A firm rents compact welding cells to fabrication shops by the month, and needs a six-axis arc welding robot arm for them, complete with torch, wire feeder and spool stand. The cells travel by truck and are run by people new to them, who knock torches, run joints to their ends and weld in spatter and wet dust. Between rentals two fitters with hand tools overhaul each unit; the torch cable wears out first.

The robot goes into the firm's own cabinet. It bolts down with four M10 on a 160 mm square, 100 mm below the deck. The stand and its deck section must keep to a bay 400 mm wide and 880 mm long. One 72-pin size 16 B connector brings 200 V servo power, signals and brake supply from the existing controller. Two air lines at 6 bar continue to the upper arm. Wire comes on spools 270 mm across, 103 mm wide, with a 52 mm bore.

The maker is a small robot builder. Tooling for any piece must pay back within two years' output.

| Need | Target or limit |
|---|---|
| Yearly volume | 800 |
| Payload at the tool flange, torch included | 7 kg |
| Reach, swivel axis to wrist centre | 927 mm |
| Speed, first three axes / wrist axes | at least 280 / 500 °/s |
| Swivel | at least ±150°, with a hard stop that survives or is cheaply renewed |
| Repeatability | 0.1 mm |
| Tool flange | ISO 9409-1-31.5-4-M5 |
| Protection of the arm | IP67 |
| Mass of the arm without torch and stand | at most 40 kg, for two people to lift |
| Torch cable change | 15 minutes |
| Works cost, without controller and welding source | 10,000 dollars |

---

**What a level, stretched arm asks**

The worst steady load is 7 kg at the flange with the arm straight out. I set the lower arm at 445 mm and the forearm at 440 mm, with the shoulder 40 mm ahead of the swivel axis and the roll axis 40 mm above the elbow. Reach is then 40 + 445 + √(440² + 40²) = 927 mm, and the flange lies 80 mm further on.

I allow 6 kg each for lower arm and elbow, 3.8 kg for the forearm and 1.2 kg for the wrist. About the shoulder that gives (7 × 0.967 + 6 × 0.22 + 6 × 0.445 + 3.8 × 0.72 + 1.2 × 0.89) × 9.81 = 143 N m. About the elbow it is (7 × 0.52 + 3.8 × 0.28 + 1.2 × 0.45) × 9.81 = 51 N m.

**Two cheeks, so the wires can cross**

A one-sided lower arm saves a bearing, a seal and a stub. But the shoulder motor sits in line with its reducer and fills the middle, so the wiring would have to hang outside, where customers snag it. I fork the arm at both ends. One cheek is screwed to the reducer. The other rides on a 90 × 115 × 13 ball bearing, on a hollow stub through which the harness passes. The stub slides in its bearing, so only the reducer locates the arm.

**The torch cable stays outside**

A cable inside the forearm looks tidier. It is 32 mm thick, though, and even a size 32 hollow reducer has a 36 mm bore, which leaves no room for the wrist's own wires. That unit weighs 3.6 kg against 0.8 kg for the size 17 I use, and costs more. With 10,000 dollars to spend and a cable that wears out first, the cable runs in a free arch from feeder to torch, and the small reducer carries only the harness.

**Six drives from three motors**

Strain wave reducers with crossed roller bearings suit the repeatability and carry each joint's tilting load. Three motor sizes cover all axes, which keeps cost and spares down. Rated torque is motor torque × ratio × about 0.75 (0.70 at the swivel):

- Swivel: 1.27 N m × 81.8 gives 72 N m, 216 peak. Stretched inertia is about 12.1 kg m², so 280°/s takes 4.9 × 12.1 / 216 = 0.27 s.
- Shoulder: 1.91 × 120 gives 172 N m against 143; the peak is held to 400, under the reducer's 459.
- Elbow: 1.27 × 80 gives 76 N m against 51.
- Roll and bend: 0.32 × 70 gives 17 N m each, enough for 7 kg about 240 mm off the axis.
- Twist: 0.32 × 42.2 gives 10 N m, or 7 kg at 145 mm.

The shoulder's input turns at 315 / 6 × 120 = 6,300 rpm, too fast for grease, so that reducer runs in oil. The others are greased. Sixteen M6 hold the arm to the shoulder output: at 10 kN each and a friction of 0.12 they carry 16 × 10 × 0.12 × 40 = 768 N m, against 400.

**Keeping the wrist short**

A twist motor in line behind the flange would add its 90 mm body to the wrist. At 7 kg that costs 7 × 9.81 × 0.09 = 6.2 N m of the bend axis's 17. Both wrist motors therefore lie across the forearm, 143 mm behind the wrist centre. Belts on 32 and 45 teeth drive the bend reducer on one side and, on the other, a cross shaft with a mitre pair for the twist.

**An overrun should cost one pin**

At 375°/s the stretched arm would carry ½ × 12.1 × 6.5² = 256 J, and with its motor still pushing that is more than the pin below takes. The controller therefore holds the swivel to 300°/s, which leaves ½ × 12.1 × 5.24² = 166 J. A rigid stop would pass that into the castings. Instead a tempered steel dog on the turret meets a padded 14 mm pin of stainless steel in the base. The pin bends over and takes an estimated 280 J, still to be tested. A set screw releases it.

**Shells for 800 a year**

Base, turret, lower arm, elbow housing, forearm and wrist housing are A356, sand cast and treated to T6, then milled at the fits. Die casting would give thinner walls, but dies for cored housings of this size would not pay back on 1,600 pieces. Sand asks for 1.5° of draft on most faces and general walls of 4.5 to 5 mm. The large openings in lower arm, elbow and forearm are closed by five moulded PC-ABS covers on foam gaskets, squeezed from 1.5 to 1 mm. The forearm uses one shape twice, which saves a mould. Round adapters, caps and stubs are turned from aluminium; flat plates are laser cut.

**Wires through four hollow joints**

The harness enters at the back of the base and rises through a 26 mm tube in the swivel reducer. It leaves the turret by the shoulder stub, climbs the lower arm under its cover, enters the elbow by the second stub and reaches the forearm through a 14 mm tube. It is tied on both sides of each joint that it crosses. The shoulder, elbow and roll motors have short leads of their own, and the wrist a separate harness, so each can be renewed at its plugs.

**The feeder on its own post**

Feeder and part-used spool weigh about 12 kg, and more with a full one, too much to ride on this arm. They stand behind it on a 40 mm square tube. The feeder tilts 25° to send the cable up over the elbow, and a star knob frees its head from the post. Two 15 mm bars under the 3 mm deck take the stand's screws.

**Building and mending**

The turret and swivel unit are built first and lowered into the base; belt and motor follow from below. The lower arm drops over the turret, is located by plug and dowel, and is screwed up before motor and stub go in. The elbow hangs in the upper fork the same way. Forearm and wrist follow, then harness, oil, grease and covers. The elbow cover's bed leans 25°, so the roll motor comes out backward over the elbow drive.

**Check against the brief**

- Payload: met by calculation for a steady load centred at the flange, where the shoulder carries 143 of 172 N m and the bend axis 6 of 17. At 150 mm ahead of it they carry 153 and 16.3, too close on an assumed efficiency, which must be measured before release. The torch cable's pull comes on top and is to be tested.
- Reach: met, 927 mm.
- Speed: met; the slowest are 300 and 550°/s. Twist at 1,000°/s would need 7,031 rpm from a 7,000 rpm motor, so it stops just short.
- Swivel: met by the joint, ±170°; to be tested with the torch cable on. Near both ends a low, stretched arm would meet the post or the spool, so zones round both must still be barred in the controller, to keep the arm folded there. Past ±150° the arm would also meet the stop's boss with the shoulder at 142°, but over this deck it must stop sooner anyway.
- Hard stop: to be tested. A motor that keeps driving adds 216 × 17 / 99 = 37 J to the 166. A 7 kg load carried 160 mm ahead of the flange raises the inertia to 14.5 kg m², and the whole to ½ × 14.5 × 5.24² + 37 = 236 J, against the pin's estimated 280. The other joints have no stop in the model yet; shoulder, elbow and roll need one.
- Repeatability: to be tested. The roll gears' 0.16 mm of play is 0.16 / 19 / 50 × 400 = 0.07 mm at a wire tip 400 mm off the roll axis.
- IP67: to be tested; torch and feeder are outside it.
- Mass: met by estimate. The whole is 66.3 kg, less 32.3 for torch, feeder, spool, stand and deck: 34 kg.
- Tool flange, foot, connector, air and spool: met, with four M5 on 31.5 mm, four bolt holes on a 160 mm square, 72 pins, two hoses to the elbow and a hub for the 52 mm bore. The stand reaches 187 mm from the centreline, of 200; its deck is 880 mm long, of 880.
- Torch cable in 15 minutes: to be tested; it is held only at torch and feeder.
- Knocked torch: a spring-loaded mount gives way and opens a switch; its release load is to be tested.
- Truck travel: not shown; post, knob and brakes must be worked out for road shocks.
- Cost: not costed. The outside cable, shared motors and sand castings serve it.
- Volume and tooling: the sand patterns and shared cover mould serve them; payback is not costed. That sum and the works cost are due before release.

I accept some weak spots. The harness bends tightly at the elbow and roll axis, and its roll twist, 190° in 248 mm or 766° a metre, is about twice what robot cables are commonly rated for. It needs a longer free length, a smaller range or wires rated for it; then both need an endurance run. Shoulder and elbow motors leave by the opening the harness uses, so it must be drawn back first. Their brakes leave with them and the arm could drop on a fitter, so the overhaul instructions, still to be written, must begin both jobs with propping or slinging lower arm and forearm, before any screw of the motor is loosened. The swivel belt is reached only with the arm off its seat. The free torch cable suits work in front of the robot, not every joint's full range, so the maker sets the controller's limits on the first arm with its cable on: from the welding poses each joint is moved slowly toward its end, and its limit put 10° before the cable pulls tight. Several joints near their limits can still pull it together, so the limits are then tried in combination, and drawn in until the cable stays slack. Those angles are still to be found.

design.py (build123d, millimetres) builds the pieces and their assembly, and ends with product, the parts list, where each made piece names the folder of its shop programs. Its other words: bodies: what moves as one, the first standing still; joins: how the copies of a body hold; joints: a tree, each at 0 in the pose drawn; couples: gears, screws, belts and cables; cables: drawn only; order: each copy with the way it comes from, and how far; show: about six seconds of the product at work; stands: false if it is held, hung or bolted down; mounted: what a wall, door or bench holds; yearly: how many are made in a year; spec: the ratings, loads, sizes and flows of such a product; drives: what moves each axis; tools: tool points with their payload; harnesses: wires and cables with their ends, holds and runs, cut to length. Part 1 of 5:

FILE: design.py
"""Six-axis arc welding robot, 7 kg payload, 927 mm reach, with its torch and wire feeder stand.

Every link has a frame of its own on its joint: X forward, Z up, +Y the drive side, -Y the cable side.
"""
import math
from bisect import bisect
from collections import namedtuple
from functools import cache
from itertools import accumulate

from build123d import *


X, Y, Z = Vector(1, 0, 0), Vector(0, 1, 0), Vector(0, 0, 1)
HERE, CENTRE, FAR = Location(), [(0, 0)], 700
UP = (Align.CENTER, Align.CENTER, Align.MIN)
Seat = namedtuple("Seat", "points out")
Holes = namedtuple("Holes", "seat d depth tapped fit", defaults=[False, False])  # fit: H7, with a lead-in
Turned = namedtuple("Turned", "start outside inside edge flare cone", defaults=[(), 0.5, 0, None])  # steps are (diameter, up to z); flare: of the bore's upper mouth
LeadIn = namedtuple("LeadIn", "z rise angle")  # a shallow lead-in, in place of the outside's chamfer at z
Mark = namedtuple("Mark", "frame length depth")  # a notch that runs out along its frame's x


def facing(way, x=0, y=0, z=0, across=None):
    """A frame at x, y, z whose z axis points that way."""
    return Plane((x, y, z), across or (Z if abs(way.X) > 0.99 else X), way).location


def on(frame, z, spots=CENTRE, way=1):
    """Spots on the face at height z of a frame, which looks up (1) or down (-1)."""
    return Seat([(frame * Pos(x, y, z)).position for x, y, *_ in spots], Plane(frame).z_dir * way)


def polar(r, angle):
    return r * math.cos(math.radians(angle)), r * math.sin(math.radians(angle))


def ring(pcd, count, start=0):
    return [polar(pcd / 2, start + 360 * k / count) for k in range(count)]


def pairs(pcd, *angles):
    return [polar(pcd / 2, side * angle) for angle in angles for side in (1, -1)]


def corners(x, y, x0=0, y0=0):
    return [(x0 + i * x / 2, y0 + j * y / 2) for i, j in ((1, 1), (-1, 1), (-1, -1), (1, -1))]


def leaning(angle):
    """The way that leans forward from upright by this angle."""
    return Vector(math.sin(math.radians(angle)), 0, math.cos(math.radians(angle)))


def centres(belt):
    """The distance between the pulleys at which a belt is tight."""
    free = belt.pitch * (belt.teeth - (belt.driven + belt.driver) / 2) / 4
    return free + math.sqrt(free ** 2 - (belt.pitch * (belt.driven - belt.driver) / math.pi) ** 2 / 8)


SIDE = facing(-Y)  # x forward, y up, z toward the cable side
AHEAD = facing(X, across=Y)  # x toward the drive side, y up, z forward

# ---------------------------------------------------------------- axes
SHOULDER_X, SHOULDER_Z, ARM_L, ELBOW_RISE, FOREARM_L, WRIST_L = 40, 330, 445, 40, 440, 80
POSE = {"swivel": 0, "shoulder": 26.5, "elbow": 7, "roll": 0, "bend": -70.5, "twist": 0}
RANGE = {"swivel": (-170, 170), "shoulder": (-65, 145), "elbow": (-70, 190), "roll": (-190, 190), "bend": (-135, 135), "twist": (-360, 360)}
BASE = Rot(0, 0, 180)
ARM = BASE * Pos(SHOULDER_X, 0, SHOULDER_Z) * Rot(0, POSE["shoulder"], 0)
ELBOW = ARM * Pos(0, 0, ARM_L) * Rot(0, -POSE["elbow"], 0)
FOREARM = ELBOW * Pos(0, 0, ELBOW_RISE)
WRIST = FOREARM * Pos(FOREARM_L, 0, 0) * Rot(0, -POSE["bend"], 0)

# ---------------------------------------------------------------- skins
DRAFT, SPANS, STOCK, PRINT = 1.5, 18, 2, 20  # of castings: draft, spans of a half section, machining stock, length of a core print
WALL, THIN_WALL, COVER_WALL = 5, 4.5, 2.5
TURRET_R, ARM_ENDS, ELBOW_DOME, NOSE_R = 82, (73, 73), 96, 40
BASE_ROWS = [(-2, -91, 91, 91, 3), (120, -88.7, 88.7, 88.7, 3), (170, -87.7, 87.7, 87.7, 2.3), (207, -87, 87, 87, 2)]
TURRET_ROWS = [(207, -87, 87, 87, 2), (228, -87, 87, 87, 2), (250, -84, 88, 87, 2.5), (275, -75, 104, 87, 3.6), (300, -60, 117, 87, 5),
               (320, -47, 121, 87, 5.8), (412, -42, 122, 87, 6)]
ARM_ROWS = [(-73, -73, 73, 114, 7), (35, -79, 65, 114, 7), (75, -88, 46, 113, 7), (125, -96, 33, 110, 7), (215, -101, 27, 106, 7),
            (305, -96, 31, 107, 7), (365, -87, 44, 110, 7), (410, -78, 64, 111, 7), (518, -73, 73, 111, 7)]
ELBOW_ROWS = [(-102, -86, 101, 59, 4), (25, -78, 101, 59, 4), (57, -56, 101, 57, 4), (85, -24, 100, 52, 3.6), (110, -8, 90, 48, 2.2), (134, -5, 85, 45, 2)]
FOREARM_ROWS = [(122, -44, 44, 44, 2), (155, -40, 40, 40, 2), (180, -42, 42, 45, 2.2), (210, -48, 48, 59, 3), (240, -52, 52, 70, 4.5), (275, -53, 53, 75, 6),
                (325, -53, 53, 75, 6), (385, -46, 46, 75, 6), (480, -40, 40, 75, 6)]

# ---------------------------------------------------------------- standard parts
PITCH = {3: 0.5, 4: 0.7, 5: 0.8, 6: 1, 8: 1.25, 10: 1.5, 20: 1.5}  # M20 is fine
CLEAR = {3: 3.4, 4: 4.5, 5: 5.5, 6: 6.6, 8: 9, 10: 11}
CAP_HEAD = {3: (5.5, 2.5), 4: (7, 3), 5: (8.5, 4), 6: (10, 5), 8: (13, 6), 10: (16, 8)}  # ISO 4762: head, key
BUTTON_HEAD = {3: (5.7, 2, 1.65), 4: (7.6, 2.5, 2.2), 5: (9.5, 3, 2.75)}  # ISO 7380: head, key, height
SHOULDER_HEAD = {3: (6, 2, 3, 4), 4: (8, 2.5, 4, 5)}  # shoulder screw, its shoulder 1 over the thread: head, key, height, length of thread
Bearing = namedtuple("Bearing", "bore d width land")  # land: across the inner ring
B685, B688, B6806, B6818 = Bearing(5, 11, 5, 6.9), Bearing(8, 16, 5, 10.6), Bearing(30, 42, 7, 34), Bearing(90, 115, 13, 98)
PRESS, LIGHT_PRESS, SHAFT_PRESS = 0.02, 0.01, 0.007  # interference of a large bearing, of a small one, and of a thin shaft in it
SLIP, END_FLOAT = 0.01, 0.3  # one ring of each bearing slides (g6 or H7): its play, and the room behind it
ARM_SEAL, WRIST_SEAL, FLANGE_SEAL, CASE_SEAL = (95, 115, 7), (35, 42, 4), (45, 52, 4), (25, 32, 4)  # radial shaft seals: shaft, seat, width
SEAL_CONE, BARB_CONE = 30, 15  # angles of the lead-ins that open a seal's lip, and that close a snap's fingers
Circlip = namedtuple("Circlip", "shaft groove t d")  # DIN 471 on a shaft; its groove is 0.1 wider than it
SHAFT_CLIP, WHEEL_CLIP, CARRIER_CLIP = Circlip(8, 7.6, 0.8, 10.6), Circlip(25, 23.9, 1.2, 29.9), Circlip(30, 28.6, 1.5, 35.6)
QUILL_CLIP = Circlip(16, 16.5, 1.2, 13)  # snap ring SB 16 for a bore; it has no lugs, and so clears the shim
FILLER_M, FILLER = 20, Turned(-14, [(20, 0), (25, 4)])  # screw plug DIN 908
MARK_W = 3  # two notches line up across each joint at its zero, where the encoder's turn count is set
ALIGN = 0.1  # play of a support bearing's carrier, which finds the reducer's axis before its screws are tightened
POST_D, POST_L, TALL_POST_L, POST_STUD, POST_SLOT, POST_AF = 8, 60, 80, 6, 1.5, 7  # posts M4 that hold the harness
TIE_NECK, TIE_W, TIE_BACK, STUD_RELIEF = 6, 6, 8, (3, -1.1, 0)  # a cable tie lies in a neck, so far behind the post's tip
# At the shoulder, behind the motor, the harness is tied to a sleeve beforehand; the sleeve goes in with it through the stub, and is screwed to a post
TIE_SLEEVE, SLEEVE_NECK = Turned(0, [(POST_D, 14)], [(4.3, 14)], 0.3), (6.6, 4, 10)
KEY_W, KEY_L, KEY_SEAT, KEY_WAY = 2, 8, 1.2, 1  # DIN 6885 A, and its depth in shaft and hub
RING_T, LOCK_WASHER = 0.8, (4.3, 7, 0.8)  # an earth wire's ring terminal, and the washer on it
LEAD = 0.4  # depth of a seat's lead-in
GASKET_T, GASKET_GAP, COVER_SEAT = 1.5, 1, 3  # foam, and what the cover screws' shoulders leave of it; plastic under their heads
RUBBER_T, RUBBER_GAP = 1, 0.8  # solid sheet under the connector plate, and squeezed

# Servo motors with brake and absolute encoder
Motor = namedtuple("Motor", "frame body corner flange pilot pilot_h pcd screws m shaft shaft_l stator brake brake_d encoder encoder_d sockets")
LARGE = Motor(60, 57, 80, 6, 50, 3, 70, 4, 5, 14, 30, 54, 32, 52, 20, 42, (-20, -38))
LONG = LARGE._replace(stator=72, sockets=(-28, -46))  # the shoulder's has a longer stack
SMALL = Motor(40, 39, 54, 5, 30, 2.5, 46, 2, 3, 8, 18, 42, 28, 38, 20, 32, (-15, -31))
HUB_BORE, HUB_PROUD, HUB_WASHER = SMALL.shaft + 0.01, 0.2, (3.2, 9, 0.8)  # a keyed hub stands proud of its shaft, and an end screw draws it to its shoulder
SMALL_JOURNAL, SMALL_STEP = 10, 4
SOCKET_H, SHAFT_STEP, MOTOR_KEY, SEAL, END_WASHER = 6, 13, 5, (22, 32, 7), (5.5, 18, 2)
LARGE_JOURNAL, SEAL_LEAD = 18, (1.3, 2.4)  # the adapter's seal runs on a collar that stands 1.6 above the key's corners; a cone, so high and so long, opens the lip
POWER_SOCKET, SIGNAL_SOCKET = (10.4, 7.4, 6.2), (10.5, 4.7, 3.2)  # Micro-Fit 2x3, JST GH 7

# Strain wave reducers with crossed roller bearings: catalogue gear sets with the long cup, in housings made to the robot maker's order.
# The cup of the larger ones reaches into the bearing's inner ring. z = 0 is the seat and the output looks up
# front, floor, race_z and rim: z of the housing's front, the inner ring's back, the rollers, and the cup's rim
Gear = namedtuple("Gear", "d flange spots m body depth nose front floor race_z out_z out_d out_spots out_m out_tap eye teeth_d rim cup bore back back_m")
PILOT_EYE = B685.d + SLIP
SWIVEL_GEAR = Gear(142, 11, ring(132, 12), 5, 115, 33, 115, 22, 5, 14, 25, 97, ring(72, 12, 15), 5, 11, 49, 81, -23, 33, 36, pairs(99, 65, 130), 5)
SHOULDER_GEAR = Gear(142, 11, ring(132, 12), 5, 115, 25, 115, 22, 7, 14.5, 25, 97, pairs(80, *range(20, 180, 20)), 6, 11, 60, 81, -22, 33, 14, ring(102, 4), 4)
ELBOW_GEAR = Gear(110, 9, ring(102, 12), 4, 90, 22, 90, 18, 5, 11.5, 21, 76, pairs(62, *range(20, 180, 20)), 4, 8, 46, 63, -19, 28, 14, ring(80, 4), 4)
ROLL_GEAR = Gear(80, 7, ring(74, 12), 3, 64, 28.5, 64, 17, 4, 11, 20, 54, ring(40, 12, 15), 3, 7, 29, 43, -18.5, 23, 19, pairs(55, 75, 150), 3)
BEND_GEAR = Gear(62, 0, ring(55, 2) + ring(55, 6, 30), 3, 62, 27, 48, 8.5, 0.8, 3.1, 11, 38, ring(28, 8, 22.5), 4, 8.5, PILOT_EYE, 43, -24, 23, 8, [], 0)
TWIST_GEAR = Gear(68, 11, ring(60, 8, 22.5), 3, 54, 18.5, 51.96, 12, 7.3, 9.5, 16, FLANGE_SEAL[0], ring(26, 8, 22.5), 3, 0, PILOT_EYE, 43, -17.5, 23, 8, [], 0)
CUP_WALL, CUP_ROOM, CUP_FLOOR, GEAR_PLAY, EYE_DEPTH, EYE_BORE, O_RING, UNIT_SEAL_W = 0.8, 0.6, 1.8, 0.3, 4, 22, 1.5, 3
SHOULDER_O_RING, ELBOW_O_RING, ROLL_O_RING = 86, 68, 43  # bores of the rings in the reducers' backs
SWIVEL_BEARING, ROLL_BEARING = (45, 55, 6), (25, 32, 4)  # 6709 and 6705: a hollow input runs in two, each behind a seal
LIP_GRIP = 1  # the free lip of such a seal is so much smaller than its shaft
SWIVEL_INPUT = Turned(-39.5, [(54, -33.4), (45, -23.9), (47, 14.9), (45, 24)], [(SWIVEL_GEAR.bore, 24)], 0.3)
ROLL_CONE = LeadIn(-45.5, 1.25, SEAL_CONE)  # leads into the gear case's seal, to ISO 6194-1
ROLL_INPUT = Turned(ROLL_CONE.z, [(25, -30), (28, -29), (25, -21.4), (27, 11.9), (25, 19)], [(ROLL_GEAR.bore, 19)], 0.3, cone=ROLL_CONE)
Dowel = namedtuple("Dowel", "spots d length deep")  # deep: in the bought unit
SHOULDER_DOWEL, ELBOW_DOWEL, BEND_DOWEL = Dowel(ring(80, 1), 6, 16, 6), Dowel(ring(62, 1), 6, 16, 6), Dowel(ring(28, 1, 180), 3, 10, 5)
PULL_M, PULL_DEPTH = 4, 6  # the shoulder's and the elbow's are ISO 8735, and are drawn by this thread
PULL_GRIP, DOWEL_SLIP = 0.01, 0.015  # their m6 grips the cheek; the holes in the outputs are F7
DOWEL_PRESS = 0.02  # the bend dowel's hole opens into the gear room, and is reamed so much under, to R7
SWIVEL_INPUT_SPOTS = ring(45, 6)

# Toothed belts
Belt = namedtuple("Belt", "pitch width teeth driven driver")
SWIVEL_BELT, WRIST_BELT = Belt(5, 15, 50, 36, 22), Belt(3, 6, 135, 45, 32)  # peak pulls 215 and 54 N; they carry 270 and 54 N without end
BELT_BACK, BELT_LAND, BELT_TOOTH, GROOVE = 0.26, 0.127, ((0.14, 0.38), (0.3, 0)), (0.43, 0.34, 0.24)  # in pitches

# ---------------------------------------------------------------- base and swivel axis
FOOT, FOOT_R, FOOT_H, FOOT_SPOTS = 194, 14, 16, corners(160, 160)  # below the deck
BASE_H, BASE_RIM, LEDGE_Z, SWIVEL_SEAT, LEDGE_PAD = 205, 163, 171, 183, 146
HATCH, HATCH_R, LID, LID_R, LID_T, LID_Z, LID_SPOTS = 158, 45, 177, 55, 2, 6.5, ring(168, 4) + ring(195, 4, 45)
BOX_X, BOX_W, BOX_H, BOX_WALL = -111, 132, 150, 7
PANEL_W, PANEL_H, PANEL_T, PANEL_Z, WINDOW_W, WINDOW_H, WINDOW_R = 122, 126, 10, 82, 96, 102, 10
STOP_X, STOP_Z, STOP_D, STOP_H, STOP_BOSS = -99, 182, 20, 20, (32, 48)
STOP_PIN, STOP_SOCKET, STOP_FLOOR, STOP_SCREW_Z = 14, 40, 8, 162  # its set screw lies halfway down the socket, where the pin presses least
STOP_BAR = Turned(-STOP_SOCKET, [(STOP_PIN - 0.04, STOP_H)], (), 1)
PANEL_AT = facing(X, BOX_X - RUBBER_GAP - PANEL_T, 0, PANEL_Z, Y)  # z = 0 is its outer face
PANEL_SPOTS = corners(110, 116) + ring(110, 2)
INLET_Y, INLET_CUT, INLET_FLANGE, INLET_HOOD = -32, (86, 35), (113, 43, 6), (94, 43, 28)  # heavy-duty housing, size 16 B
INLET_SPOTS, INSERT, INSERT_BACK = corners(103, 32, 0, INLET_Y), (78, 33, 36), 10
AIR_SPOTS, UNION_M, UNION_AF, UNION_OUT, UNION_IN = [(38, 2), (38, 22)], 10, 12, 14, 18
BOARD, BOARD_T, BOARD_SPOT, BOARD_HOLES, STANDOFF_H, STANDOFF_STUD = (62, 32), 1.6, (-12, 32), corners(54, 24), 8, 5
CELL_D, CELL_L, CELL_SPOT, EARTH_SPOT, PE_X = 14.5, 50, (-12, -8), (20, -4), 35  # the insert has a leading earth contact at each end
SWIVEL_AT = Pos(0, 0, SWIVEL_SEAT) * Rot(0, 0, 45)  # x points to the motor
SPACER_D, SPACER_H, SHELF_T, CABLE_HOLE = 10, 30, 6, 38
SWIVEL_SHELF_AT = SWIVEL_AT * Pos(0, 0, -SWIVEL_GEAR.depth - SPACER_H - SHELF_T)
SWIVEL_ROTOR_AT = SWIVEL_SHELF_AT * Pos(centres(SWIVEL_BELT), 0, 0)
SWIVEL_BELT_AT = SWIVEL_AT * Pos(0, 0, -49.5)
TENSION, BASE_POST, TURRET_POST = 3, (-24, 0), (-25, 0)  # travel of a motor in its slots; where the tie posts stand
SWIVEL_OUT, TURRET_Z, TURRET_PILOT, TURRET_SPOTS = SWIVEL_SEAT + SWIVEL_GEAR.out_z, 214, 136, ring(152, 10, 18)
SWIVEL_RING = Turned(SWIVEL_OUT - 2, [(174, TURRET_Z), (TURRET_PILOT - 0.06, 217)], [(SWIVEL_GEAR.out_d + 0.04, SWIVEL_OUT), (34, 217)])
TUBE_SLIT, SWIVEL_FINGER_L, ROLL_FINGER_L = 1.6, 35, 16  # two saw cuts part the collar's end of each cable tube into four fingers
SWIVEL_BARB, SWIVEL_NECK = LeadIn(205, 0.6, BARB_CONE), (34.08, 207.9, 217)  # the barb snaps under the ring
SWIVEL_TUBE = Turned(115, [(33.5, SWIVEL_BARB.z), (34.7, 217), (39, 220)], [(26, 220)], 0.8, cone=SWIVEL_BARB)

# ---------------------------------------------------------------- turret, lower arm and elbow
# A pivot: its axis (x points to where the harness crosses), its reducer, half the width of its housing,
# the fork's radius, its place on the lower arm, the ring of metal round its reducer, and the dowel in its output
Pivot = namedtuple("Pivot", "axis gear half fork arm_z ring dowel")
SHOULDER = Pivot(facing(Y, SHOULDER_X, 0, SHOULDER_Z, leaning(30)), SHOULDER_GEAR, 75, 152, 0, 160, SHOULDER_DOWEL)
KNUCKLE = Pivot(facing(Y, across=leaning(250)), ELBOW_GEAR, 65, 143, ARM_L, 119, ELBOW_DOWEL)
LEDGE, ADAPTER_T, CHEEK_T, CHEEK_GAP, FORK_BLEND, BEARING_LIP = 10, 12, 10, 3, 20, 109
CROSSING_R, PIVOT_POST = 35, (35, 11)
STUB_SPOTS, STUB_BORE, STUB_FLANGE, BEARING_DEPTH = ring(104, 6), ARM_SEAL[0] + ALIGN, 112, ARM_SEAL[2] + B6818.width + 0.5
PLUG_PILOT, PLUG_RIM, VENT_M = 3, 2, 6
WEEP_W, WEEP_DEPTH, SHOULDER_WEEP, ELBOW_WEEP = 3, 3.5, 145, -70  # a groove leads what passes an adapter's seal down and out, ahead of the motor's own seal
DRAIN_M, DRAIN_SPOT, DRAIN_AF = 6, polar(39.5, 160), (10, 7)  # level with the bottom of the shoulder's sump, outside the cup; reached through the hatch
DRAIN = Turned(-9, [(DRAIN_M, 14), (4.5, 17), (6, 21)], (), 0.6)
STUB_CONE = LeadIn(-ARM_SEAL[2], 2.25, SEAL_CONE)  # leads into the arm's seal, to ISO 6194-1
# The stub slides in its bearing, with its cone 0.5 clear, so that only the reducer locates the arm. It is flared for the harness
STUB = Turned(-BEARING_DEPTH, [(B6818.bore - SLIP, STUB_CONE.z), (ARM_SEAL[0], CHEEK_T + 1), (STUB_FLANGE, CHEEK_T + 5)], [(84, CHEEK_T + 5)], 0.8, 5.5, STUB_CONE)
TURRET_FLAT, SCOOP_Z, SCOOP_R, TURRET_BOSS, TURRET_FLANGE = 67, 252, 26, 152, 16
DOG_X, DOG_T, DOG_W, DOG_H, DOG_R, DOG_EDGE, DOG_HEAD = 98.5, 15, 12, 19, 4, 2.5, (48, 10)  # a T, whose head lies between two shoulders of the turret's lug
DOG_AT, DOG_SPOTS, DOG_SEAT = Pos(DOG_X, 0, TURRET_Z), ring(32, 2, 90), 4  # DOG_SEAT: steel under its screws' heads
DOG_LUG_W, DOG_LUG_R, DOG_LUG_Z = 92, (89.5, 108), (206, 229, 250)  # z of the shoulders, and of the lug's top at its rim and its root
PORT_LEAN, PORT_L, PORT_W, PORT_CORNER, PORT_T = -65, 128, 112, 28, 2  # the hatch in the turret's back, under an eight-sided cover
PORT_RIM, PORT_FLANGE, PORT_DEPTH = 11, 10, 40  # its rim leaves 106 by 90 open for a hand
PORT_AT = Pos(SHOULDER_X, 0, SHOULDER_Z) * Rot(0, PORT_LEAN, 0) * Pos(-46, 0, 85)  # x runs up the slope
PORT_SPOTS = corners(118, 52) + corners(68, 102)
ARM_RIM, WEB_Y, WEB_WINDOW = 89, 66, (-58, 228, 48, 70)
ARM_SCREWS = [(0, -62, 270), (41, 60, 25), (18, 160, 5), (18, 285, -5), (41, 385, -25), (0, 507, 90),
              (-71.5, 385, 170), (-85.5, 285, 175), (-86.5, 160, 185), (-72.5, 60, 190)]  # x, z, and the way out of the rim
ARM_LUG_W, ARM_LUG_STEM, ARM_LUG_HEAD = 13, 9, 3  # under the gasket's land their lugs are cored to a stem that the walls can feed
SOLID_LUGS = ARM_SCREWS[2:9]  # but the cable side's tall ones stay smooth for the harness, and are chilled
CORED_LUGS = {-1: ARM_SCREWS, 1: [spot for spot in ARM_SCREWS if spot not in SOLID_LUGS]}  # drive side, cable side
CLIP_Y, CLIP_D, CLIP_T, CLIP_W, CLIP_TAB = 76, 13, 1.2, 10, 7
CLIP_SPOTS = [(-18, 203, -30), (-18, 253, 30)]  # x, z, and the turn that bows the harness's slack toward the arm's back
ARM_EARTH = (-24, 228, -55)  # the lower arm has no motor to earth it: x, z, and the way its wire leaves
WEB_BOSSES = [*CLIP_SPOTS, ARM_EARTH]
ELBOW_DRUM, ELBOW_BACK, ELBOW_NOSE, BACK_LEAN, BACK_LUG = 130, -66, 127, 25, (12, 12)  # BACK_LUG: width and depth of the screws' lugs
BACK_TILT = Rot(0, BACK_LEAN, 0)  # the cover's bed leans forward, so that the roll motor and its screws have a straight way out
BACK_AT = BACK_TILT * AHEAD
ELBOW_SCREWS = [(38, 61, 35), (-38, 61, 145), (-26, -52, 215), (26, -52, 325)]
USER_Z, USER_SPOTS = 93, [(-14, -33), (4, -33), (22, -33)]  # signal socket and two air ports

# ---------------------------------------------------------------- roll axis and forearm, inside
ROLL_SEAT, ROLL_LEDGE = 110, 12
ROLL_AT = facing(X, ROLL_SEAT, 0, ELBOW_RISE)  # x points up, to the motor
MODULE, WHEEL_TEETH, PINION_TEETH, BACKLASH = 1, 38, 27, 0.08
ROLL_CENTRES = MODULE * (WHEEL_TEETH + PINION_TEETH) / 2
CASE_H, CASE_FLOOR, CASE_LIP, CASE_D, CASE_W, CASE_POST = 23.5, 4, 2.5, 69, 60.6, (-0.5, 23.5)
WHEEL_ROOM, WHEEL_FLOOR, PINION_ROOM, CASE_PORTS = 41, 11, 21.3, pairs(41, 120)  # the pinion's room is blind, and the motor shuts it
CASE_CORNERS = [Pos(ROLL_CENTRES, 0, 10) * Rot(0, 0, angle) * Pos(24, 0) for angle in (45, 0, -45)]  # cut back 12 wide, to stay 3 clear of the cast roof
CASE_AT = ROLL_AT * Pos(0, 0, -ROLL_GEAR.depth - CASE_H)
ROLL_ROTOR_AT = CASE_AT * Pos(ROLL_CENTRES, 0, 0)
WHEEL_BLANK = Turned(13.5, [(MODULE * (WHEEL_TEETH + 2), 20.5), (33, 22)], [(WHEEL_CLIP.shaft + 0.01, 22)], 0.3)
PINION_BLANK = Turned(SMALL_STEP, [(15, 13.3), (MODULE * (PINION_TEETH + 2), 20.7)], [(HUB_BORE, SMALL.shaft_l + HUB_PROUD), (11, 20.7)], 0.3)
WHEEL_KEY = 17.75
ROLL_BARB, ROLL_NECK = LeadIn(7, 0.45, BARB_CONE), (17.06, 0, CASE_FLOOR + 0.1)  # the barb snaps behind the case's floor
ROLL_TUBE = Turned(-2, [(21, 0), (17.7, ROLL_BARB.z), (16.8, 71)], [(14, 71)], cone=ROLL_BARB)
ROOT_X, ROOT_T, ROOT_WALL, ROOT_BORE, ROOT_PAD = ROLL_SEAT + ROLL_GEAR.out_z, 10, 9, 30, 50  # ROOT_WALL: the cast plate round the screws' pad
ROOT_AT = facing(X, ROLL_SEAT)
FOREARM_RIM, SIDE_WALL, COVER_X, THROAT_X, THROAT_R, FORK_Y = 50, 6, 214, 347, 10, 38
# The key for the roll output's screws comes through the throat, where a rubber-coated steel cap then sits against the shoulder of a bored seat.
# A shallow step leads it in, since no chamfer mill passes between the fork's bosses
THROAT_D, THROAT_CAP, THROAT_GRIP, THROAT_BORE, THROAT_STEP, THROAT_BOSS = 47, 7, 0.3, 44, (47.5, 2), (58, 13)
FOREARM_WINDOWS = [(297, 50, 88), (252, 60, 60)]  # middle, length, height; they run together, so that a motor goes in with its plugs on
FOREARM_SCREWS = [(232, 40, 100), (342, 44, 88), (402, 37, 84), (402, -37, 276), (342, -44, 272), (232, -40, 260)]
MOTOR_Z, BELT_Y, PLATE_T, PLATE_X, PLATE_W = 21, 64.75, 3, (-38, 37), 41
PLATE_SLOTS, PLATE_NOTCH = [(30, 12), (30, -12), (-31, 15)], (17, 30)  # the notch lays the motor's sockets open
CLIP_POST_L, SMALL_CLIP_D, CLIP_LUG, CLIP_LUG_D = 45, 7, (230, 10.5), 13  # the harness clip's post stands on a lug in the drive side's window


def belt_frame(side):
    """On the bend axis, looking out of that side, with x toward the belt's motor."""
    return facing(Y * side, FOREARM_L, 0, 0, Vector(-math.sqrt(centres(WRIST_BELT) ** 2 - MOTOR_Z ** 2), 0, -side * MOTOR_Z))


BEND_SIDE, TWIST_SIDE = belt_frame(1), belt_frame(-1)
BEND_ROTOR_AT, TWIST_ROTOR_AT = BEND_SIDE * Pos(centres(WRIST_BELT), 0, FOREARM_RIM), TWIST_SIDE * Pos(centres(WRIST_BELT), 0, FOREARM_RIM)
BEND_PLATE_AT, TWIST_PLATE_AT = facing(Y, *BEND_ROTOR_AT.position), facing(-Y, *TWIST_ROTOR_AT.position)

# ---------------------------------------------------------------- wrist, inside
HUB_D, HUB_Y, HUB_FLAT, BOSS_Y, BEND_SEAT, CHEEK_BORE = 70, 21, 75, 24, 30, 49
SNOUT_D, TWIST_SEAT, MITRE_ROOM, MITRE_FLOOR, QUILL_D, QUILL_SEAT, QUILL_FLANGE = TWIST_GEAR.d, 58, 36, 14, 24, 33.5, 36
WRIST_PORTS, WRIST_PORT_Z = [(0, 0), (36.5, 0)], 32  # grease goes in at the mitre gears, through the quill, and out at the twist reducer
BEND_AT = BEND_SIDE * Pos(0, 0, BEND_SEAT) * Rot(180, 0, 0)
BEND_OUT_AT, TWIST_AT = SIDE * Pos(0, 0, -BEND_SEAT), facing(X, TWIST_SEAT)
TOOL_AXIS = facing(X)
CARRIER_SPOTS, SUPPORT_SPOTS, QUILL_SPOTS, BEND_PORTS = ring(42, 4, 45), ring(55, 4), ring(30, 4, 45), ring(29, 2, 90)
MITRE_TEETH, MITRE_FACE, MITRE_HUB, MITRE_BACK = 20, 0.72, 16, 20  # face: inner over outer cone distance
MITRE_TOE = MITRE_FACE * MODULE * (MITRE_TEETH / 2 + 1.25 * math.sqrt(0.5))
MITRE_SHIM = (8.1, 10.5, 1)  # picked in steps of 0.05 to set the backlash
QUILL_SHIM = (*MITRE_SHIM[:2], 4)  # the twist shaft's reaches through the quill's snap ring
GEAR_BEARING, BELT_BEARING, WRIST_BEARING, SHAFT_END = MITRE_BACK + MITRE_SHIM[2], 54, 37, FOREARM_RIM + SMALL.shaft_l  # where the bearings begin
QUILL_BEARING = MITRE_BACK + QUILL_SHIM[2]
QUILL_CLIP_Z, CARRIER_CLIP_Z = QUILL_BEARING - QUILL_CLIP.t, WRIST_BEARING + B6806.width + 0.1  # where the rings that keep two of them begin
# A locating bearing is pressed into its seat, and its inner ring clamped on the shaft; a steadying one is pressed on the shaft, and slides in its seat
JOURNAL, SLIP_JOURNAL, PILOT_JOURNAL, TIGHT_SEAT = B688.bore + SHAFT_PRESS, B688.bore - SLIP, B685.bore + SHAFT_PRESS, B688.d - LIGHT_PRESS
BEND_CAP = Turned(BELT_BEARING, [(22, 55.5), (BEND_GEAR.teeth_d + 1.98, 57), (BEND_GEAR.d, 60)], [(TIGHT_SEAT, BELT_BEARING + B688.width), (13, 60)], 0.3)  # centred in the reducer's mouth
BEND_SHAFT = Turned(21, [(PILOT_JOURNAL, 26), (6.5, 41.5), (JOURNAL, 53), (10, BELT_BEARING), (SLIP_JOURNAL, SHAFT_END)], (), 0.3)
TWIST_SHAFT = Turned(8, [(SLIP_JOURNAL, QUILL_BEARING + B688.width), (10, 41.5), (JOURNAL, 53), (6.5, 63.5), (PILOT_JOURNAL, 68.5)], (), 0.3)
CROSS_SHAFT = Turned(8, [(SLIP_JOURNAL, GEAR_BEARING + B688.width), (10, BELT_BEARING), (JOURNAL, SHAFT_END)], (), 0.3)
BEND_KEY, TWIST_KEY, MITRE_KEY, PULLEY_KEY, END_TAP = 48.5, 46, 15, 63.5, 6.5
BEND_CLIP, TWIST_CLIP = 43.2, 50.5  # where the circlips that hold the wave generators begin
QUILL = Turned(GEAR_BEARING, [(QUILL_D - 0.02, QUILL_SEAT), (QUILL_FLANGE, 36.5)], [(TIGHT_SEAT, QUILL_BEARING + B688.width), (13, 36.5)], 0.3)
CARRIER_CONE = LeadIn(WRIST_BEARING, 1.5, SEAL_CONE)  # leads into the wrist's seal, to ISO 6194-1; its small end is the bearing's shoulder
CARRIER = Turned(19, [(MITRE_ROOM - 0.02, HUB_Y), (48, 26), (WRIST_SEAL[0], WRIST_BEARING), (B6806.bore + LIGHT_PRESS, 48.5), (26, 59)],
                 [(18, GEAR_BEARING), (TIGHT_SEAT, GEAR_BEARING + B688.width), (13, BELT_BEARING - END_FLOAT), (B688.d + SLIP, 59)], 0.3, cone=CARRIER_CONE)
SUPPORT_CAP = Turned(BEND_SEAT, [(BEND_GEAR.d - ALIGN, 45)], [(37, BEND_SEAT + 1), (B6806.d + SLIP, 45)], 0.3)
WRIST_CAP = Turned(TWIST_SEAT + TWIST_GEAR.flange, [(SNOUT_D, 74.5)], [(FLANGE_SEAL[1], 74.5)], 0.3)
WRIST_CAP_SEAT = 71.3
TOOL_FLANGE = Turned(70, [(40, WRIST_L)], [(10, 76), (20, WRIST_L)])  # ISO 9409-1-31.5-4-M5; its back is sunk in the output, and screwed from inside the cup
TOOL_SPOTS, TOOL_DOWEL = ring(31.5, 4, 45), Dowel(ring(31.5, 1), 5, 18, 3)

# ---------------------------------------------------------------- torch
TOOL_ADAPTER, ADAPTER_SEAT = Turned(75, [(70, 92)], [(40.04, WRIST_L), (16, 92)]), 85
SENSOR = Turned(88, [(15.97, 92), (70, 146), (48, 149), (44, 154)], (), 1)
SENSOR_SPOTS, SENSOR_SEAT, BRACKET_SPOTS = ring(58, 4), 134, [(9, 12), (9, -12)]
SENSOR_DOWEL, BRACKET_DOWEL = Dowel(ring(58, 1, 45), 4, 10, 5), Dowel([(15, 0), (-10, 0)], 4, 10, 5)
BRACKET_SLOT, BRACKET_PLAY = 6, 0.02  # both dowels stand in the sensor; the bracket slides onto them with a hole and a slot
TORCH_LEAN, SENSOR_LEAD, TORCH_LEAD = 82, 125, -50  # the last two: where the collision switch's lead leaves and enters
TORCH_AT = facing(leaning(TORCH_LEAN), 203, 0, -60, leaning(TORCH_LEAN - 90))  # z runs from the clamp to the nozzle
BRACKET_W, BRACKET_T, BRACKET_FOOT, CLAMP_H, CLAMP_X, CLAMP_BORE, CLAMP_SCREW, SLIT = 44, 9, (20, -2, -20), 22, (24, -34), 34, -26, 3
SLEEVE = Turned(-14, [(40, -CLAMP_H / 2), (CLAMP_BORE - 0.04, CLAMP_H / 2)], [(30, CLAMP_H / 2)])
TORCH_BODY = Turned(-68, [(38, -61), (41, -55), (43, -14), (30, 44), (24, 48)], (), 1.4)
NECK_D, NECK_STRAIGHT, NECK_R, NECK_BEND, NECK_END, NOZZLE_D, NOZZLE_L, STICK_OUT = 18, 93, 80, 22, 16, 22, 58, 12
NOZZLE_AT = Pos(NECK_R, 0, NECK_STRAIGHT) * Rot(0, NECK_BEND, 0) * Pos(-NECK_R, 0, NECK_END)

# ---------------------------------------------------------------- deck and feeder stand
DECK_X, DECK_W, DECK_Z, DECK_T, WELL_X, WELL_W = (-190, 690), 400, 100, 3, (-107, 372), 224  # a piece of the cabinet's deck
STAND_X, TUBE, TUBE_WALL, TUBE_R, SOLE, SOLE_T = 492, 40, 3, 5, (120, 260), 10
SOLE_SPOTS, PACK_SPOT, PACK_HOLE = corners(90, 220), (630, 40), 70
BEARER = (30, DECK_W - 4 * DECK_T, 15)  # two bars of the cabinet's frame, under the stand's screws
FEEDER_TILT, FEEDER_SIZE, FEEDER_SPOTS, OUTLET_Z = 25, (260, 160, 140), corners(190, 110), 66
FEEDER_INLETS = [(38, 62, 30), (-20, 112, 34), (34, 106, 16), (0, OUTLET_Z, 20)]  # y, z and size for power, control, gas and wire
FEEDER_BACK, PLUG_L, FEEDER_BAR = 156, 150, (16, 19)  # FEEDER_BAR: width and z of the bar along its side, under the window
FEEDER_AT = Pos(305, 0, 858) * Rot(0, FEEDER_TILT, 0)  # the wire leaves toward -x
TRAY_X, TRAY_W, TRAY_T, TRAY_LIP, TRAY_SPOTS, BEAM_X = (-115, 205), 166, 4, 26, [(148, 0), (186, 0)], (112, 258)
KNOB_AT, KNOB_D, KNOB_H, KNOB_STUD = facing(-X, STAND_X - TUBE / 2, 0, 680), 40, 26, 16  # star knob DIN 6336 M8, which locks the feeder's head in the post
SPIGOT_D, SPIGOT_L, WELD_NUT = 32, 130, (14, 6.5)  # the head's spigot, which the knob presses to the post's far wall; weld nut DIN 929 M8
SPIGOT_PLAY = TUBE - 2 * TUBE_WALL - SPIGOT_D
NUT_PLATE_W = 24  # inside the beam, so that the tray's screws don't clamp across its hollow
LIP_HOLE, LIP_SPOTS = 6, [(x, -18) for x in range(-80, 81, 40)]  # a row of holes in each lip of the tray: x and z
SPOOL_X, SPOOL_Z, SPOOL_D, SPOOL_W, SPOOL_BORE, SPOOL_CORE, LUG_T, LUG_W = 418, 335, 270, 103, 52, 150, 8, 70
SPOOL_AT = facing(-Y, SPOOL_X, -TUBE / 2, SPOOL_Z)
SPINDLE_D, SPINDLE_DOG, DOG_D = 22, (24, 0), 8  # a dog in the lug keeps the spindle from turning
LINER_AT, LINER_ARM_W = Pos(STAND_X + 40, -85, 468), 24  # where the wire enters its liner


# ---------------------------------------------------------------- machined seats and holes of the castings
def seat_y(pivot):
    return pivot.half + 1 - pivot.gear.out_z


def motor_y(pivot):
    return seat_y(pivot) - pivot.gear.depth - ADAPTER_T


def cheek_y(pivot):
    return pivot.half + 1 + CHEEK_T


def arm_axis(pivot):
    return facing(Y, 0, 0, pivot.arm_z)


def housing_cuts(pivot):
    """The reducer's seat on the drive side, and that of the ball bearing and its seal opposite."""
    at, gear, half = pivot.axis, pivot.gear, pivot.half
    return {"flange room": Holes(on(at, half), gear.d + 1, half - seat_y(pivot)),
            "reducer seat": Holes(on(at, seat_y(pivot)), gear.body, LEDGE + 1, fit=True),
            "reducer screws": Holes(on(at, seat_y(pivot), gear.spots), gear.m, LEDGE + 2, True),
            "bearing seat": Holes(on(at, -half, way=-1), B6818.d - PRESS, BEARING_DEPTH, fit=True),
            "bearing lip": Holes(on(at, BEARING_DEPTH - half, way=-1), BEARING_LIP, WALL + 1)}


def cheek_cuts(pivot):
    at, gear, y = arm_axis(pivot), pivot.gear, cheek_y(pivot)
    return {"screw face": Holes(on(at, y + STOCK), gear.out_d + 1, STOCK),
            "plug seat": Holes(on(at, y), gear.eye, CHEEK_T + STOCK + 1, fit=True),
            "output face": Holes(on(at, pivot.half + 1 - STOCK, way=-1), gear.out_d + 2, STOCK),
            "output screws": Holes(on(at, y, gear.out_spots), CLEAR[gear.out_m], CHEEK_T + STOCK + 1),
            "dowel": Holes(on(at, y, pivot.dowel.spots), pivot.dowel.d, CHEEK_T + STOCK + 1, fit=True),
            "stub face": Holes(on(at, -ARM_RIM, way=-1), STUB_FLANGE + 1, ARM_RIM - y),
            "stub seat": Holes(on(at, -y, way=-1), STUB_BORE, CHEEK_T, fit=True),
            "stub screws": Holes(on(at, -y, STUB_SPOTS, -1), 4, CHEEK_T, True)}


def fork_cuts(frame, plate, side, spots):
    return {"seat": Holes(on(frame, FOREARM_RIM), BEND_GEAR.d, FOREARM_RIM - BEND_SEAT, fit=True),
            "bore": Holes(on(frame, BEND_SEAT), CHEEK_BORE, BEND_SEAT - BOSS_Y + STOCK + 1),
            "inner face": Holes(on(frame, BOSS_Y - STOCK, way=-1), HUB_FLAT, STOCK),
            "seat screws": Holes(on(frame, BEND_SEAT, spots), 3, 8, True),
            "plate screws": Holes(on(plate, 0, PLATE_SLOTS), 3, 7, True),
            "cover screws": Holes(on(SIDE, -side * FOREARM_RIM, FOREARM_SCREWS, -side), 3, 7, True)}


BASE_CUTS = {"rim": Holes(on(HERE, BASE_H), BASE_RIM, BASE_H - SWIVEL_SEAT),
             "reducer seat": Holes(on(SWIVEL_AT, 0), SWIVEL_GEAR.body, SWIVEL_SEAT - LEDGE_Z + STOCK + 1, fit=True),
             "screw face": Holes(on(HERE, LEDGE_Z - STOCK, way=-1), LEDGE_PAD + 1, STOCK),
             "reducer screws": Holes(on(SWIVEL_AT, 0, SWIVEL_GEAR.spots), CLEAR[5], SWIVEL_SEAT - LEDGE_Z + STOCK + 1),
             "stop face": Holes(on(HERE, STOP_Z + STOCK, [(STOP_X, 0)]), STOP_D + 1, STOCK),
             "stop pin": Holes(on(HERE, STOP_Z, [(STOP_X, 0)]), STOP_PIN, STOP_SOCKET, fit=True),
             "stop screw": Holes(on(AHEAD, BOX_X, [(0, STOP_SCREW_Z)], -1), 4, 7, True),
             "bolt faces": Holes(on(HERE, FOOT_H, FOOT_SPOTS), 20, STOCK),
             "bolts": Holes(on(HERE, 0, FOOT_SPOTS, -1), 12, FOOT_H + 1),
             "dowels": Holes(on(HERE, 0, [(62, 90), (62, -90)], -1), 6, 8, fit=True),
             "lid screws": Holes(on(HERE, LID_Z, LID_SPOTS, -1), 3, 5.5, True),
             "panel screws": Holes(on(PANEL_AT, PANEL_T + RUBBER_GAP, PANEL_SPOTS, -1), 4, 7, True)}
TURRET_CUTS = {**housing_cuts(SHOULDER),
               "pilot": Holes(on(HERE, TURRET_Z, way=-1), TURRET_PILOT, 4, fit=True),
               "ring screws": Holes(on(HERE, TURRET_Z, TURRET_SPOTS, -1), 5, 10, True),
               "dog screws": Holes(on(DOG_AT, 0, DOG_SPOTS, -1), 6, 11.5, True),
               "hatch screws": Holes(on(PORT_AT, 0, PORT_SPOTS), 3, 5.5, True)}
CHEEK_CUTS = [cheek_cuts(SHOULDER), cheek_cuts(KNUCKLE)]
ARM_CUTS = {"drive cover screws": Holes(on(SIDE, -ARM_RIM, ARM_SCREWS, -1), 4, 10, True),
            "cable cover screws": Holes(on(SIDE, ARM_RIM, ARM_SCREWS), 4, 10, True),
            "clip faces": Holes(on(SIDE, CLIP_Y + STOCK, WEB_BOSSES), 20, STOCK),
            "clip screws": Holes(on(SIDE, CLIP_Y, WEB_BOSSES), 4, 12, True)}
ELBOW_CUTS = {**housing_cuts(KNUCKLE),
              "roll flange room": Holes(on(ROLL_AT, ELBOW_NOSE - ROLL_SEAT), ROLL_GEAR.d + 1, ELBOW_NOSE - ROLL_SEAT),
              "roll seat": Holes(on(ROLL_AT, 0), ROLL_GEAR.body, ROLL_LEDGE + 1, fit=True),
              "roll screws": Holes(on(ROLL_AT, 0, ROLL_GEAR.spots), 3, 6.5, True),
              "cover screws": Holes(on(BACK_AT, ELBOW_BACK, ELBOW_SCREWS, -1), 4, 6.5, True),
              "user faces": Holes(on(HERE, USER_Z + 9, USER_SPOTS), 16, 9),
              "user ports": Holes(on(HERE, USER_Z, USER_SPOTS), UNION_M, 11, True)}
FORK_CUTS = [fork_cuts(BEND_SIDE, BEND_PLATE_AT, 1, BEND_GEAR.spots), fork_cuts(TWIST_SIDE, TWIST_PLATE_AT, -1, SUPPORT_SPOTS)]
FOREARM_CUTS = {"pilot": Holes(on(AHEAD, ROOT_X - 2, way=-1), ROLL_GEAR.out_d, 2, fit=True),
                "bore": Holes(on(AHEAD, ROOT_X, way=-1), ROOT_BORE, ROOT_T + STOCK + 1),
                "screw face": Holes(on(AHEAD, ROOT_X + ROOT_T + STOCK), ROOT_PAD + 1, STOCK),
                "screws": Holes(on(ROOT_AT, ROLL_GEAR.out_z, ROLL_GEAR.out_spots, -1), CLEAR[3], ROOT_T + STOCK + 1),
                "throat": Holes(on(AHEAD, THROAT_X), THROAT_BORE, THROAT_BOSS[1] + STOCK),
                "cap seat": Holes(on(AHEAD, THROAT_X), THROAT_D, THROAT_STEP[1] + THROAT_CAP),
                "cap lead-in": Holes(on(AHEAD, THROAT_X), *THROAT_STEP),
                "post face": Holes(on(SIDE, SIDE_WALL + STOCK - FOREARM_RIM, [CLIP_LUG]), CLIP_LUG_D - 1, STOCK),
                "clip post": Holes(on(SIDE, -FOREARM_RIM, [CLIP_LUG], -1), 4, SIDE_WALL + 2 * STOCK, True)}

WRIST_CUTS = {"drive flat": Holes(on(SIDE, -HUB_D / 2, way=-1), HUB_FLAT, HUB_D / 2 - HUB_Y),
              "pilot": Holes(on(SIDE, -HUB_Y, way=-1), BEND_GEAR.out_d, HUB_Y - BEND_SEAT + BEND_GEAR.out_z, fit=True),
              "carrier flat": Holes(on(SIDE, HUB_D / 2), HUB_FLAT, HUB_D / 2 - HUB_Y),
              "gear room": Holes(on(SIDE, HUB_Y), MITRE_ROOM, HUB_Y + MITRE_FLOOR, fit=True),
              "output screws": Holes(on(BEND_OUT_AT, BEND_GEAR.out_z, BEND_GEAR.out_spots, -1), CLEAR[BEND_GEAR.out_m], 6),
              "carrier screws": Holes(on(SIDE, HUB_Y, CARRIER_SPOTS), 3, 6.5, True),
              "dowel": Holes(on(BEND_OUT_AT, BEND_GEAR.out_z, BEND_DOWEL.spots, -1), BEND_DOWEL.d - DOWEL_PRESS, 6, fit=True),
              "reducer seat": Holes(on(TWIST_AT, 0), TWIST_GEAR.body, TWIST_GEAR.depth + 0.1, fit=True),
              "quill face": Holes(on(TWIST_AT, -TWIST_GEAR.depth), QUILL_FLANGE + 1, TWIST_SEAT - TWIST_GEAR.depth - QUILL_SEAT),
              "quill seat": Holes(on(TOOL_AXIS, QUILL_SEAT), QUILL_D, 22, fit=True),
              "quill screws": Holes(on(TOOL_AXIS, QUILL_SEAT, QUILL_SPOTS), 3, 6.5, True),
              "reducer screws": Holes(on(TWIST_AT, 0, TWIST_GEAR.spots), 3, 8, True),
              "port faces": Holes(on(HERE, HUB_D / 2 + 1, WRIST_PORTS), 11, HUB_D / 2 + 1 - WRIST_PORT_Z),
              "grease ways": Holes(on(HERE, WRIST_PORT_Z, WRIST_PORTS), 3, 16.5),
              "grease ports": Holes(on(HERE, WRIST_PORT_Z, WRIST_PORTS), 4, 7.5, True)}

# The notches of each joint's zero. On the lower arm they look back, and away from its middle
MARK_WAYS = [leaning(-120), leaning(-30)]
MARKS = {"Base": [Mark(facing(Z, 0, -86, BASE_H, -Y), 4, 4)],
         "Swivel ring": [Mark(facing(-Z, 0, -86.5, SWIVEL_RING.start, -Y), 4, 4)],
         "Turret": [Mark(facing(Y, SHOULDER_X, SHOULDER.half, SHOULDER_Z, MARK_WAYS[0]) * Pos(70, 0), 9, 3)],
         "Lower arm": [Mark(facing(Y, 0, ARM_RIM, pivot.arm_z, way) * Pos(70.3, 0), 5, depth) for pivot, way, depth in zip((SHOULDER, KNUCKLE), MARK_WAYS, (11.5, 17.5))],
         "Elbow housing": [Mark(facing(Y, 0, KNUCKLE.half, 0, MARK_WAYS[1]) * Pos(54, 0), 13, 3), Mark(ROLL_AT * Pos(45.5, 0, ELBOW_NOSE - ROLL_SEAT), 4, 4)],
         "Forearm": [Mark(facing(-X, ROOT_X - 2, 0, 42.5), 4, 3), Mark(facing(Y, FOREARM_L + NOSE_R - 1, FOREARM_RIM), 4, FOREARM_RIM - FORK_Y + 0.5)],
         "Wrist housing": [Mark(facing(Y, 48, SNOUT_D / 2, 0, -X), 13, 1.5)],
         "Wrist cap": [Mark(facing(Z, 0, -SNOUT_D / 2 + 0.5, WRIST_CAP.outside[0][1], -Y), 4, 2.5)],
         "Tool adapter": [Mark(facing(-Z, 0, -34.5, TOOL_ADAPTER.start, -Y), 4, 4)]}


# ---------------------------------------------------------------- sculpted bodies
def section(x, y0, y1, half, n, slope):
    """The outline across X at x: y0 to y1 deep, half to each side of the parting. n: 2 an ellipse, 6 nearly square. Both sides lean in by slope, the draft."""
    y, deep, edges = (y0 + y1) / 2, (y1 - y0) / 2, []
    lean = min(slope * half, 0.6 * deep)
    turns = [k * math.pi / 400 for k in range(401)]
    rise = [math.sin(t) ** (2 / n) if 0 < k < 400 else 0 for k, t in enumerate(turns)]
    for high in (half, -half):
        fine = [Vector(x, y + (deep - lean * r) * math.copysign(abs(math.cos(t)) ** (2 / n), math.cos(t)), high * r) for t, r in zip(turns, rise)]
        run = [0, *accumulate((b - a).length for a, b in zip(fine, fine[1:]))]
        spots = [(bisect(run, s := run[-1] * k / SPANS) - 1, s) for k in range(1, SPANS)]
        points = [fine[0], *(fine[i] + (fine[i + 1] - fine[i]) * ((s - run[i]) / (run[i + 1] - run[i])) for i, s in spots), fine[-1]]
        ways = [Vector(0, -lean, way * high).normalized() * (run[-1] / SPANS) for way in (1, -1)]
        edges.append(Edge.make_spline(points, ways, parameters=list(range(SPANS + 1)), scale=False))
    return Wire(edges)


def rounded(row, depth, how):
    """Rows that close an end over depth, as a "dome" or as a "barrel" about the joint's axis."""
    x, y0, y1, half, n = row
    y = (y0 + y1) / 2
    return [(x + depth * (1 - math.sqrt(1 - f * f)), y + (y0 - y) * f, y + (y1 - y) * f, half * (f if how == "dome" else 1 - 1.3 * (1 - f) ** 4), n)
            for f in (0.12, 0.2, 0.3, 0.4, 0.5, 0.6, 0.7, 0.8, 0.87, 0.93, 0.97, 0.99, 1)]


def even(rows):
    """Rows at even steps, on curves that pass through the given ones and never overshoot them."""
    steps = [math.hypot(b[0] - a[0], max(abs(v - u) for u, v in zip(a[1:4], b[1:4]))) for a, b in zip(rows, rows[1:])]
    rates = [[(v - u) / h for u, v in zip(a, b)] for a, b, h in zip(rows, rows[1:], steps)]
    slopes = [rates[0], *([2 * p * q / (p + q) if p * q > 0 else 0 for p, q in zip(a, b)] for a, b in zip(rates, rates[1:])), rates[-1]]
    out, count = [], min(max(round(sum(steps) / 13), 20), 48)
    for i in range(count):
        s, k = i * sum(steps) / (count - 1), 0
        while k < len(steps) - 1 and s > steps[k]:
            s, k = s - steps[k], k + 1
        t, h = s / steps[k], steps[k]
        out.append([(1 + 2 * t) * (1 - t) ** 2 * a + t * (1 - t) ** 2 * h * p + t * t * (3 - 2 * t) * b + t * t * (t - 1) * h * q
                    for a, b, p, q in zip(rows[k], rows[k + 1], slopes[k], slopes[k + 1])])
    return out


def neighbours(rows):
    return [(rows[max(k - 1, 0)], rows[min(k + 1, len(rows) - 1)]) for k in range(len(rows))]


def body(rows, at, wall=0, start=None, end=None, draft=DRAFT):
    """A smooth solid through rows. start, end: (depth, how) closes that end. With wall: the room inside, which runs past an open end."""
    if wall:
        rows = [(r[0], *(r[i] + way * wall * math.hypot(1, (b[i] - a[i]) / (b[0] - a[0])) for i, way in ((1, 1), (2, -1), (3, -1))), r[4])
                for r, (a, b) in zip(rows, neighbours(rows))]
    for way, how in ((1, start), (-1, end)):
        first, *rest = rows[::way]
        first = (first[0] + way * (wall if how else -bool(wall)), *first[1:])
        rows = ((rounded(first, way * (how[0] - wall), how[1]) if how else [first]) + rest)[::way]
    rows = even(rows)
    steep = [min(math.hypot(1, max(abs(b[1] - a[1]), abs(b[2] - a[2])) / (b[0] - a[0])), 4) for a, b in neighbours(rows)]
    return Solid.make_loft([at * section(*r, math.tan(math.radians(draft)) * s) for r, s in zip(rows, steep)])


@cache
def base_skin(wall=0):
    return body(BASE_ROWS, Plane.ZX, wall, draft=0)


@cache
def turret_skin(wall=0):
    return body(TURRET_ROWS, Plane.ZX, wall, end=(TURRET_R, "barrel"))


@cache
def arm_skin(wall=0):
    return body(ARM_ROWS, Plane.ZX, wall, (ARM_ENDS[0], "barrel"), (ARM_ENDS[1], "barrel"))


@cache
def elbow_skin(wall=0):
    return body(ELBOW_ROWS, Plane.XZ, wall, (ELBOW_DOME, "dome"))


def elbow_dome(wall=0):
    """The elbow's skin, turned so that its cover's bed lies square to X."""
    return BACK_TILT.inverse() * elbow_skin(wall)


@cache
def forearm_skin(wall=0):
    return body(FOREARM_ROWS, Plane.XZ, wall, end=(NOSE_R, "barrel"))


# ---------------------------------------------------------------- features that many pieces share
def toward(frame, z0, z1):
    plane = Plane(frame).offset(z0)
    return plane if z1 > z0 else Plane(plane.origin, plane.x_dir, -plane.z_dir)


def rod(frame, d, z0, z1, taper=0):
    """A round bar along a frame's z axis; it is d across at z0, and narrows from there by taper."""
    plane = toward(frame, z0, z1)
    if taper:
        return Solid.make_cone(d / 2, d / 2 - abs(z1 - z0) * math.tan(math.radians(taper)), abs(z1 - z0), plane)
    return Solid.make_cylinder(d / 2, abs(z1 - z0), plane)


def pad(frame, w, h, r, z0, z1, taper=0):
    """The same for a rectangle with round corners."""
    with BuildPart() as part:
        with BuildSketch(toward(frame, z0, z1)):
            RectangleRounded(w, h, r) if r else Rectangle(w, h)
        extrude(amount=abs(z1 - z0), taper=taper)
    return part.part.solid()


def slab(frame, z0, z1):
    return pad(frame, 2 * FAR, 2 * FAR, 0, z0, z1)


def drafted(x0, x1, z0, z1, half):
    """A block that draws to both sides of the parting at y = 0."""
    with BuildPart() as part:
        with BuildSketch(Plane.XZ):
            with Locations(((x0 + x1) / 2, (z0 + z1) / 2)):
                Rectangle(x1 - x0, z1 - z0)
        extrude(amount=half, taper=DRAFT, both=True)
    return part.part.solid()


def lugs(frame, screws, d, z0, z1, taper=0):
    """Round-ended ribs from each cover screw out through the rim."""
    return [pad(frame * Pos(x, y) * Rot(0, 0, way) * Pos(d, 0), 3 * d, d, d / 2 - 0.2, z0, z1, taper) for x, y, way in screws]


def run_out(m):
    """How much deeper than its thread a tapped hole is drilled."""
    return 3 * PITCH[m]


def drill(*sets):
    """Cuts sets of holes into the piece that is being built."""
    tools = []
    for holes in sets:
        for point in holes.seat.points:
            frame = Plane(point, z_dir=holes.seat.out).location
            tools.append(rod(frame, holes.d, 0, -holes.depth))
            if holes.fit:
                tools.append(rod(frame, holes.d + 2 * LEAD, 0, -2 * LEAD, 45))
            if holes.tapped:
                tools.append(rod(frame, holes.d - PITCH[holes.d], -holes.depth, -holes.depth - run_out(holes.d)))
    add(tools, mode=Mode.SUBTRACT)


def notches(name):
    return [pad(mark.frame * Pos(mark.length / 2, 0), mark.length + MARK_W, MARK_W, MARK_W / 2 - 0.01, 0.5, -mark.depth) for mark in MARKS[name]]


def lead_in(size, z, cone):
    """Rise and length of the chamfer at z, or of the cone that takes its place."""
    if cone and cone.z == z and size > 0:
        return cone.rise, cone.rise / math.tan(math.radians(cone.angle))
    return size, size


def contour(piece, inside=False):
    """Radius and z along the outside or the bore of a turned piece, with a lead-in chamfer at every edge."""
    steps, way, cone = (piece.inside, -1, None) if inside else (piece.outside, 1, piece.cone)
    points, z0 = [], piece.start
    for k, (d, z1) in enumerate(steps):
        a, b = (min(piece.edge, way * (d - steps[j][0]) / 2) if 0 <= j < len(steps) else piece.edge for j in (k - 1, k + 1))
        if inside and piece.flare and z1 == top(piece):
            b = piece.flare
        (a, a_long), (b, b_long) = lead_in(a, z0, cone), lead_in(b, z1, cone)
        points += [(d / 2 - way * a, z0), (d / 2, z0 + a_long)] if a > 0 else [(d / 2, z0)]
        points += [(d / 2, z1 - b_long), (d / 2 - way * b, z1)] if b > 0 else [(d / 2, z1)]
        z0 = z1
    return [p for p, q in zip(points, [(0, FAR)] + points) if math.dist(p, q) > 1e-6]


def top(piece):
    return piece.outside[-1][1]


def turn(piece):
    """Revolves a turned piece's section into the piece that is being built."""
    spin(contour(piece) + (contour(piece, True)[::-1] or [(0, top(piece)), (0, piece.start)]))


def spin(points, mode=Mode.ADD):
    with BuildSketch(Plane.XZ) as sketch:
        Polygon(*points, align=None)
    revolve(sketch.sketch.faces(), Axis.Z, mode=mode)


def cross_section(solid, frame, z):
    """The outline of a solid at height z of a frame, laid on the XY plane."""
    plane = Plane(frame).offset(z)
    face = plane.to_local_coords((solid & Face.make_rect(2 * FAR, 2 * FAR, plane)).faces()[0])
    return face if face.normal_at().Z > 0 else -face


# ---------------------------------------------------------------- castings: outside with its stock, room with its core prints, then the cuts
# The pattern maker rounds the inside corners, which are drawn sharp
def base_outside():
    with BuildPart() as part:
        add(base_skin())
        add([pad(HERE, FOOT, FOOT, FOOT_R, -STOCK, FOOT_H, DRAFT),
             pad(Pos(BOX_X + 27.5, 0), 66, BOX_W, 4, -STOCK, BOX_H, 1.1),  # connector box
             pad(Pos(STOP_X + 1.5, 0), *STOP_BOSS, 6, BOX_H - WALL, STOP_Z + STOCK, DRAFT)])
    return part.part


def base_room():
    with BuildPart() as part:
        add(base_skin(WALL))
        add(slab(HERE, FOOT_H + 1, LEDGE_Z + 2), mode=Mode.INTERSECT)
        add(rod(HERE, LEDGE_PAD, LEDGE_Z - STOCK, BASE_H), mode=Mode.SUBTRACT)
        add([pad(HERE, HATCH, HATCH, HATCH_R, -STOCK, FOOT_H + WALL),
             pad(HERE, HATCH, HATCH, HATCH_R, -STOCK, -STOCK - PRINT, 3),
             pad(AHEAD * Pos(0, PANEL_Z), WINDOW_W + 4, WINDOW_H + 4, WINDOW_R, BOX_X + BOX_WALL, BOX_X + 16),
             pad(AHEAD * Pos(0, PANEL_Z), PANEL_W - 6, PANEL_H - 2, WINDOW_R, BOX_X + 14, BOX_X + 56),
             rod(HERE, SWIVEL_GEAR.body - 2 * STOCK, LEDGE_Z - WALL, BASE_H),
             rod(HERE, BASE_RIM - 2 * STOCK, SWIVEL_SEAT + STOCK, BASE_H + PRINT, DRAFT)])
        add(rod(Pos(STOP_X, 0), 2 * STOP_PIN, STOP_Z - STOP_SOCKET - STOP_FLOOR, BOX_H), mode=Mode.SUBTRACT)  # keeps the stop pin's socket blind
    return part.part


def make_base():
    with BuildPart() as part:
        add(base_outside())
        add(base_room(), mode=Mode.SUBTRACT)
        add([slab(HERE, 0, -FAR), slab(HERE, BASE_H, FAR), slab(AHEAD, BOX_X, -FAR), pad(HERE, LID + 1, LID + 1, LID_R, 0, LID_Z),
             pad(AHEAD * Pos(0, PANEL_Z), WINDOW_W, WINDOW_H, WINDOW_R, BOX_X, BOX_X + BOX_WALL + 1)], mode=Mode.SUBTRACT)
        drill(*BASE_CUTS.values())
        add(notches("Base"), mode=Mode.SUBTRACT)
    return part.part


def scoops(wall=0):
    """What the lower arm's cheeks sweep out of the turret's sides."""
    return [pad(AHEAD * Pos(side * (TURRET_FLAT + 100), SCOOP_Z - SCOOP_R + 150), 200 + 2 * wall, 300 + 2 * wall, SCOOP_R + wall, -200, 200) for side in (1, -1)]


def pivot_rings(pivot):
    """The metal that carries a pivot's reducer and bearing inside its housing."""
    return [rod(pivot.axis, pivot.ring, seat_y(pivot) - LEDGE, FAR), rod(pivot.axis, B6818.d + 10, BEARING_DEPTH + WALL - pivot.half, -FAR)]
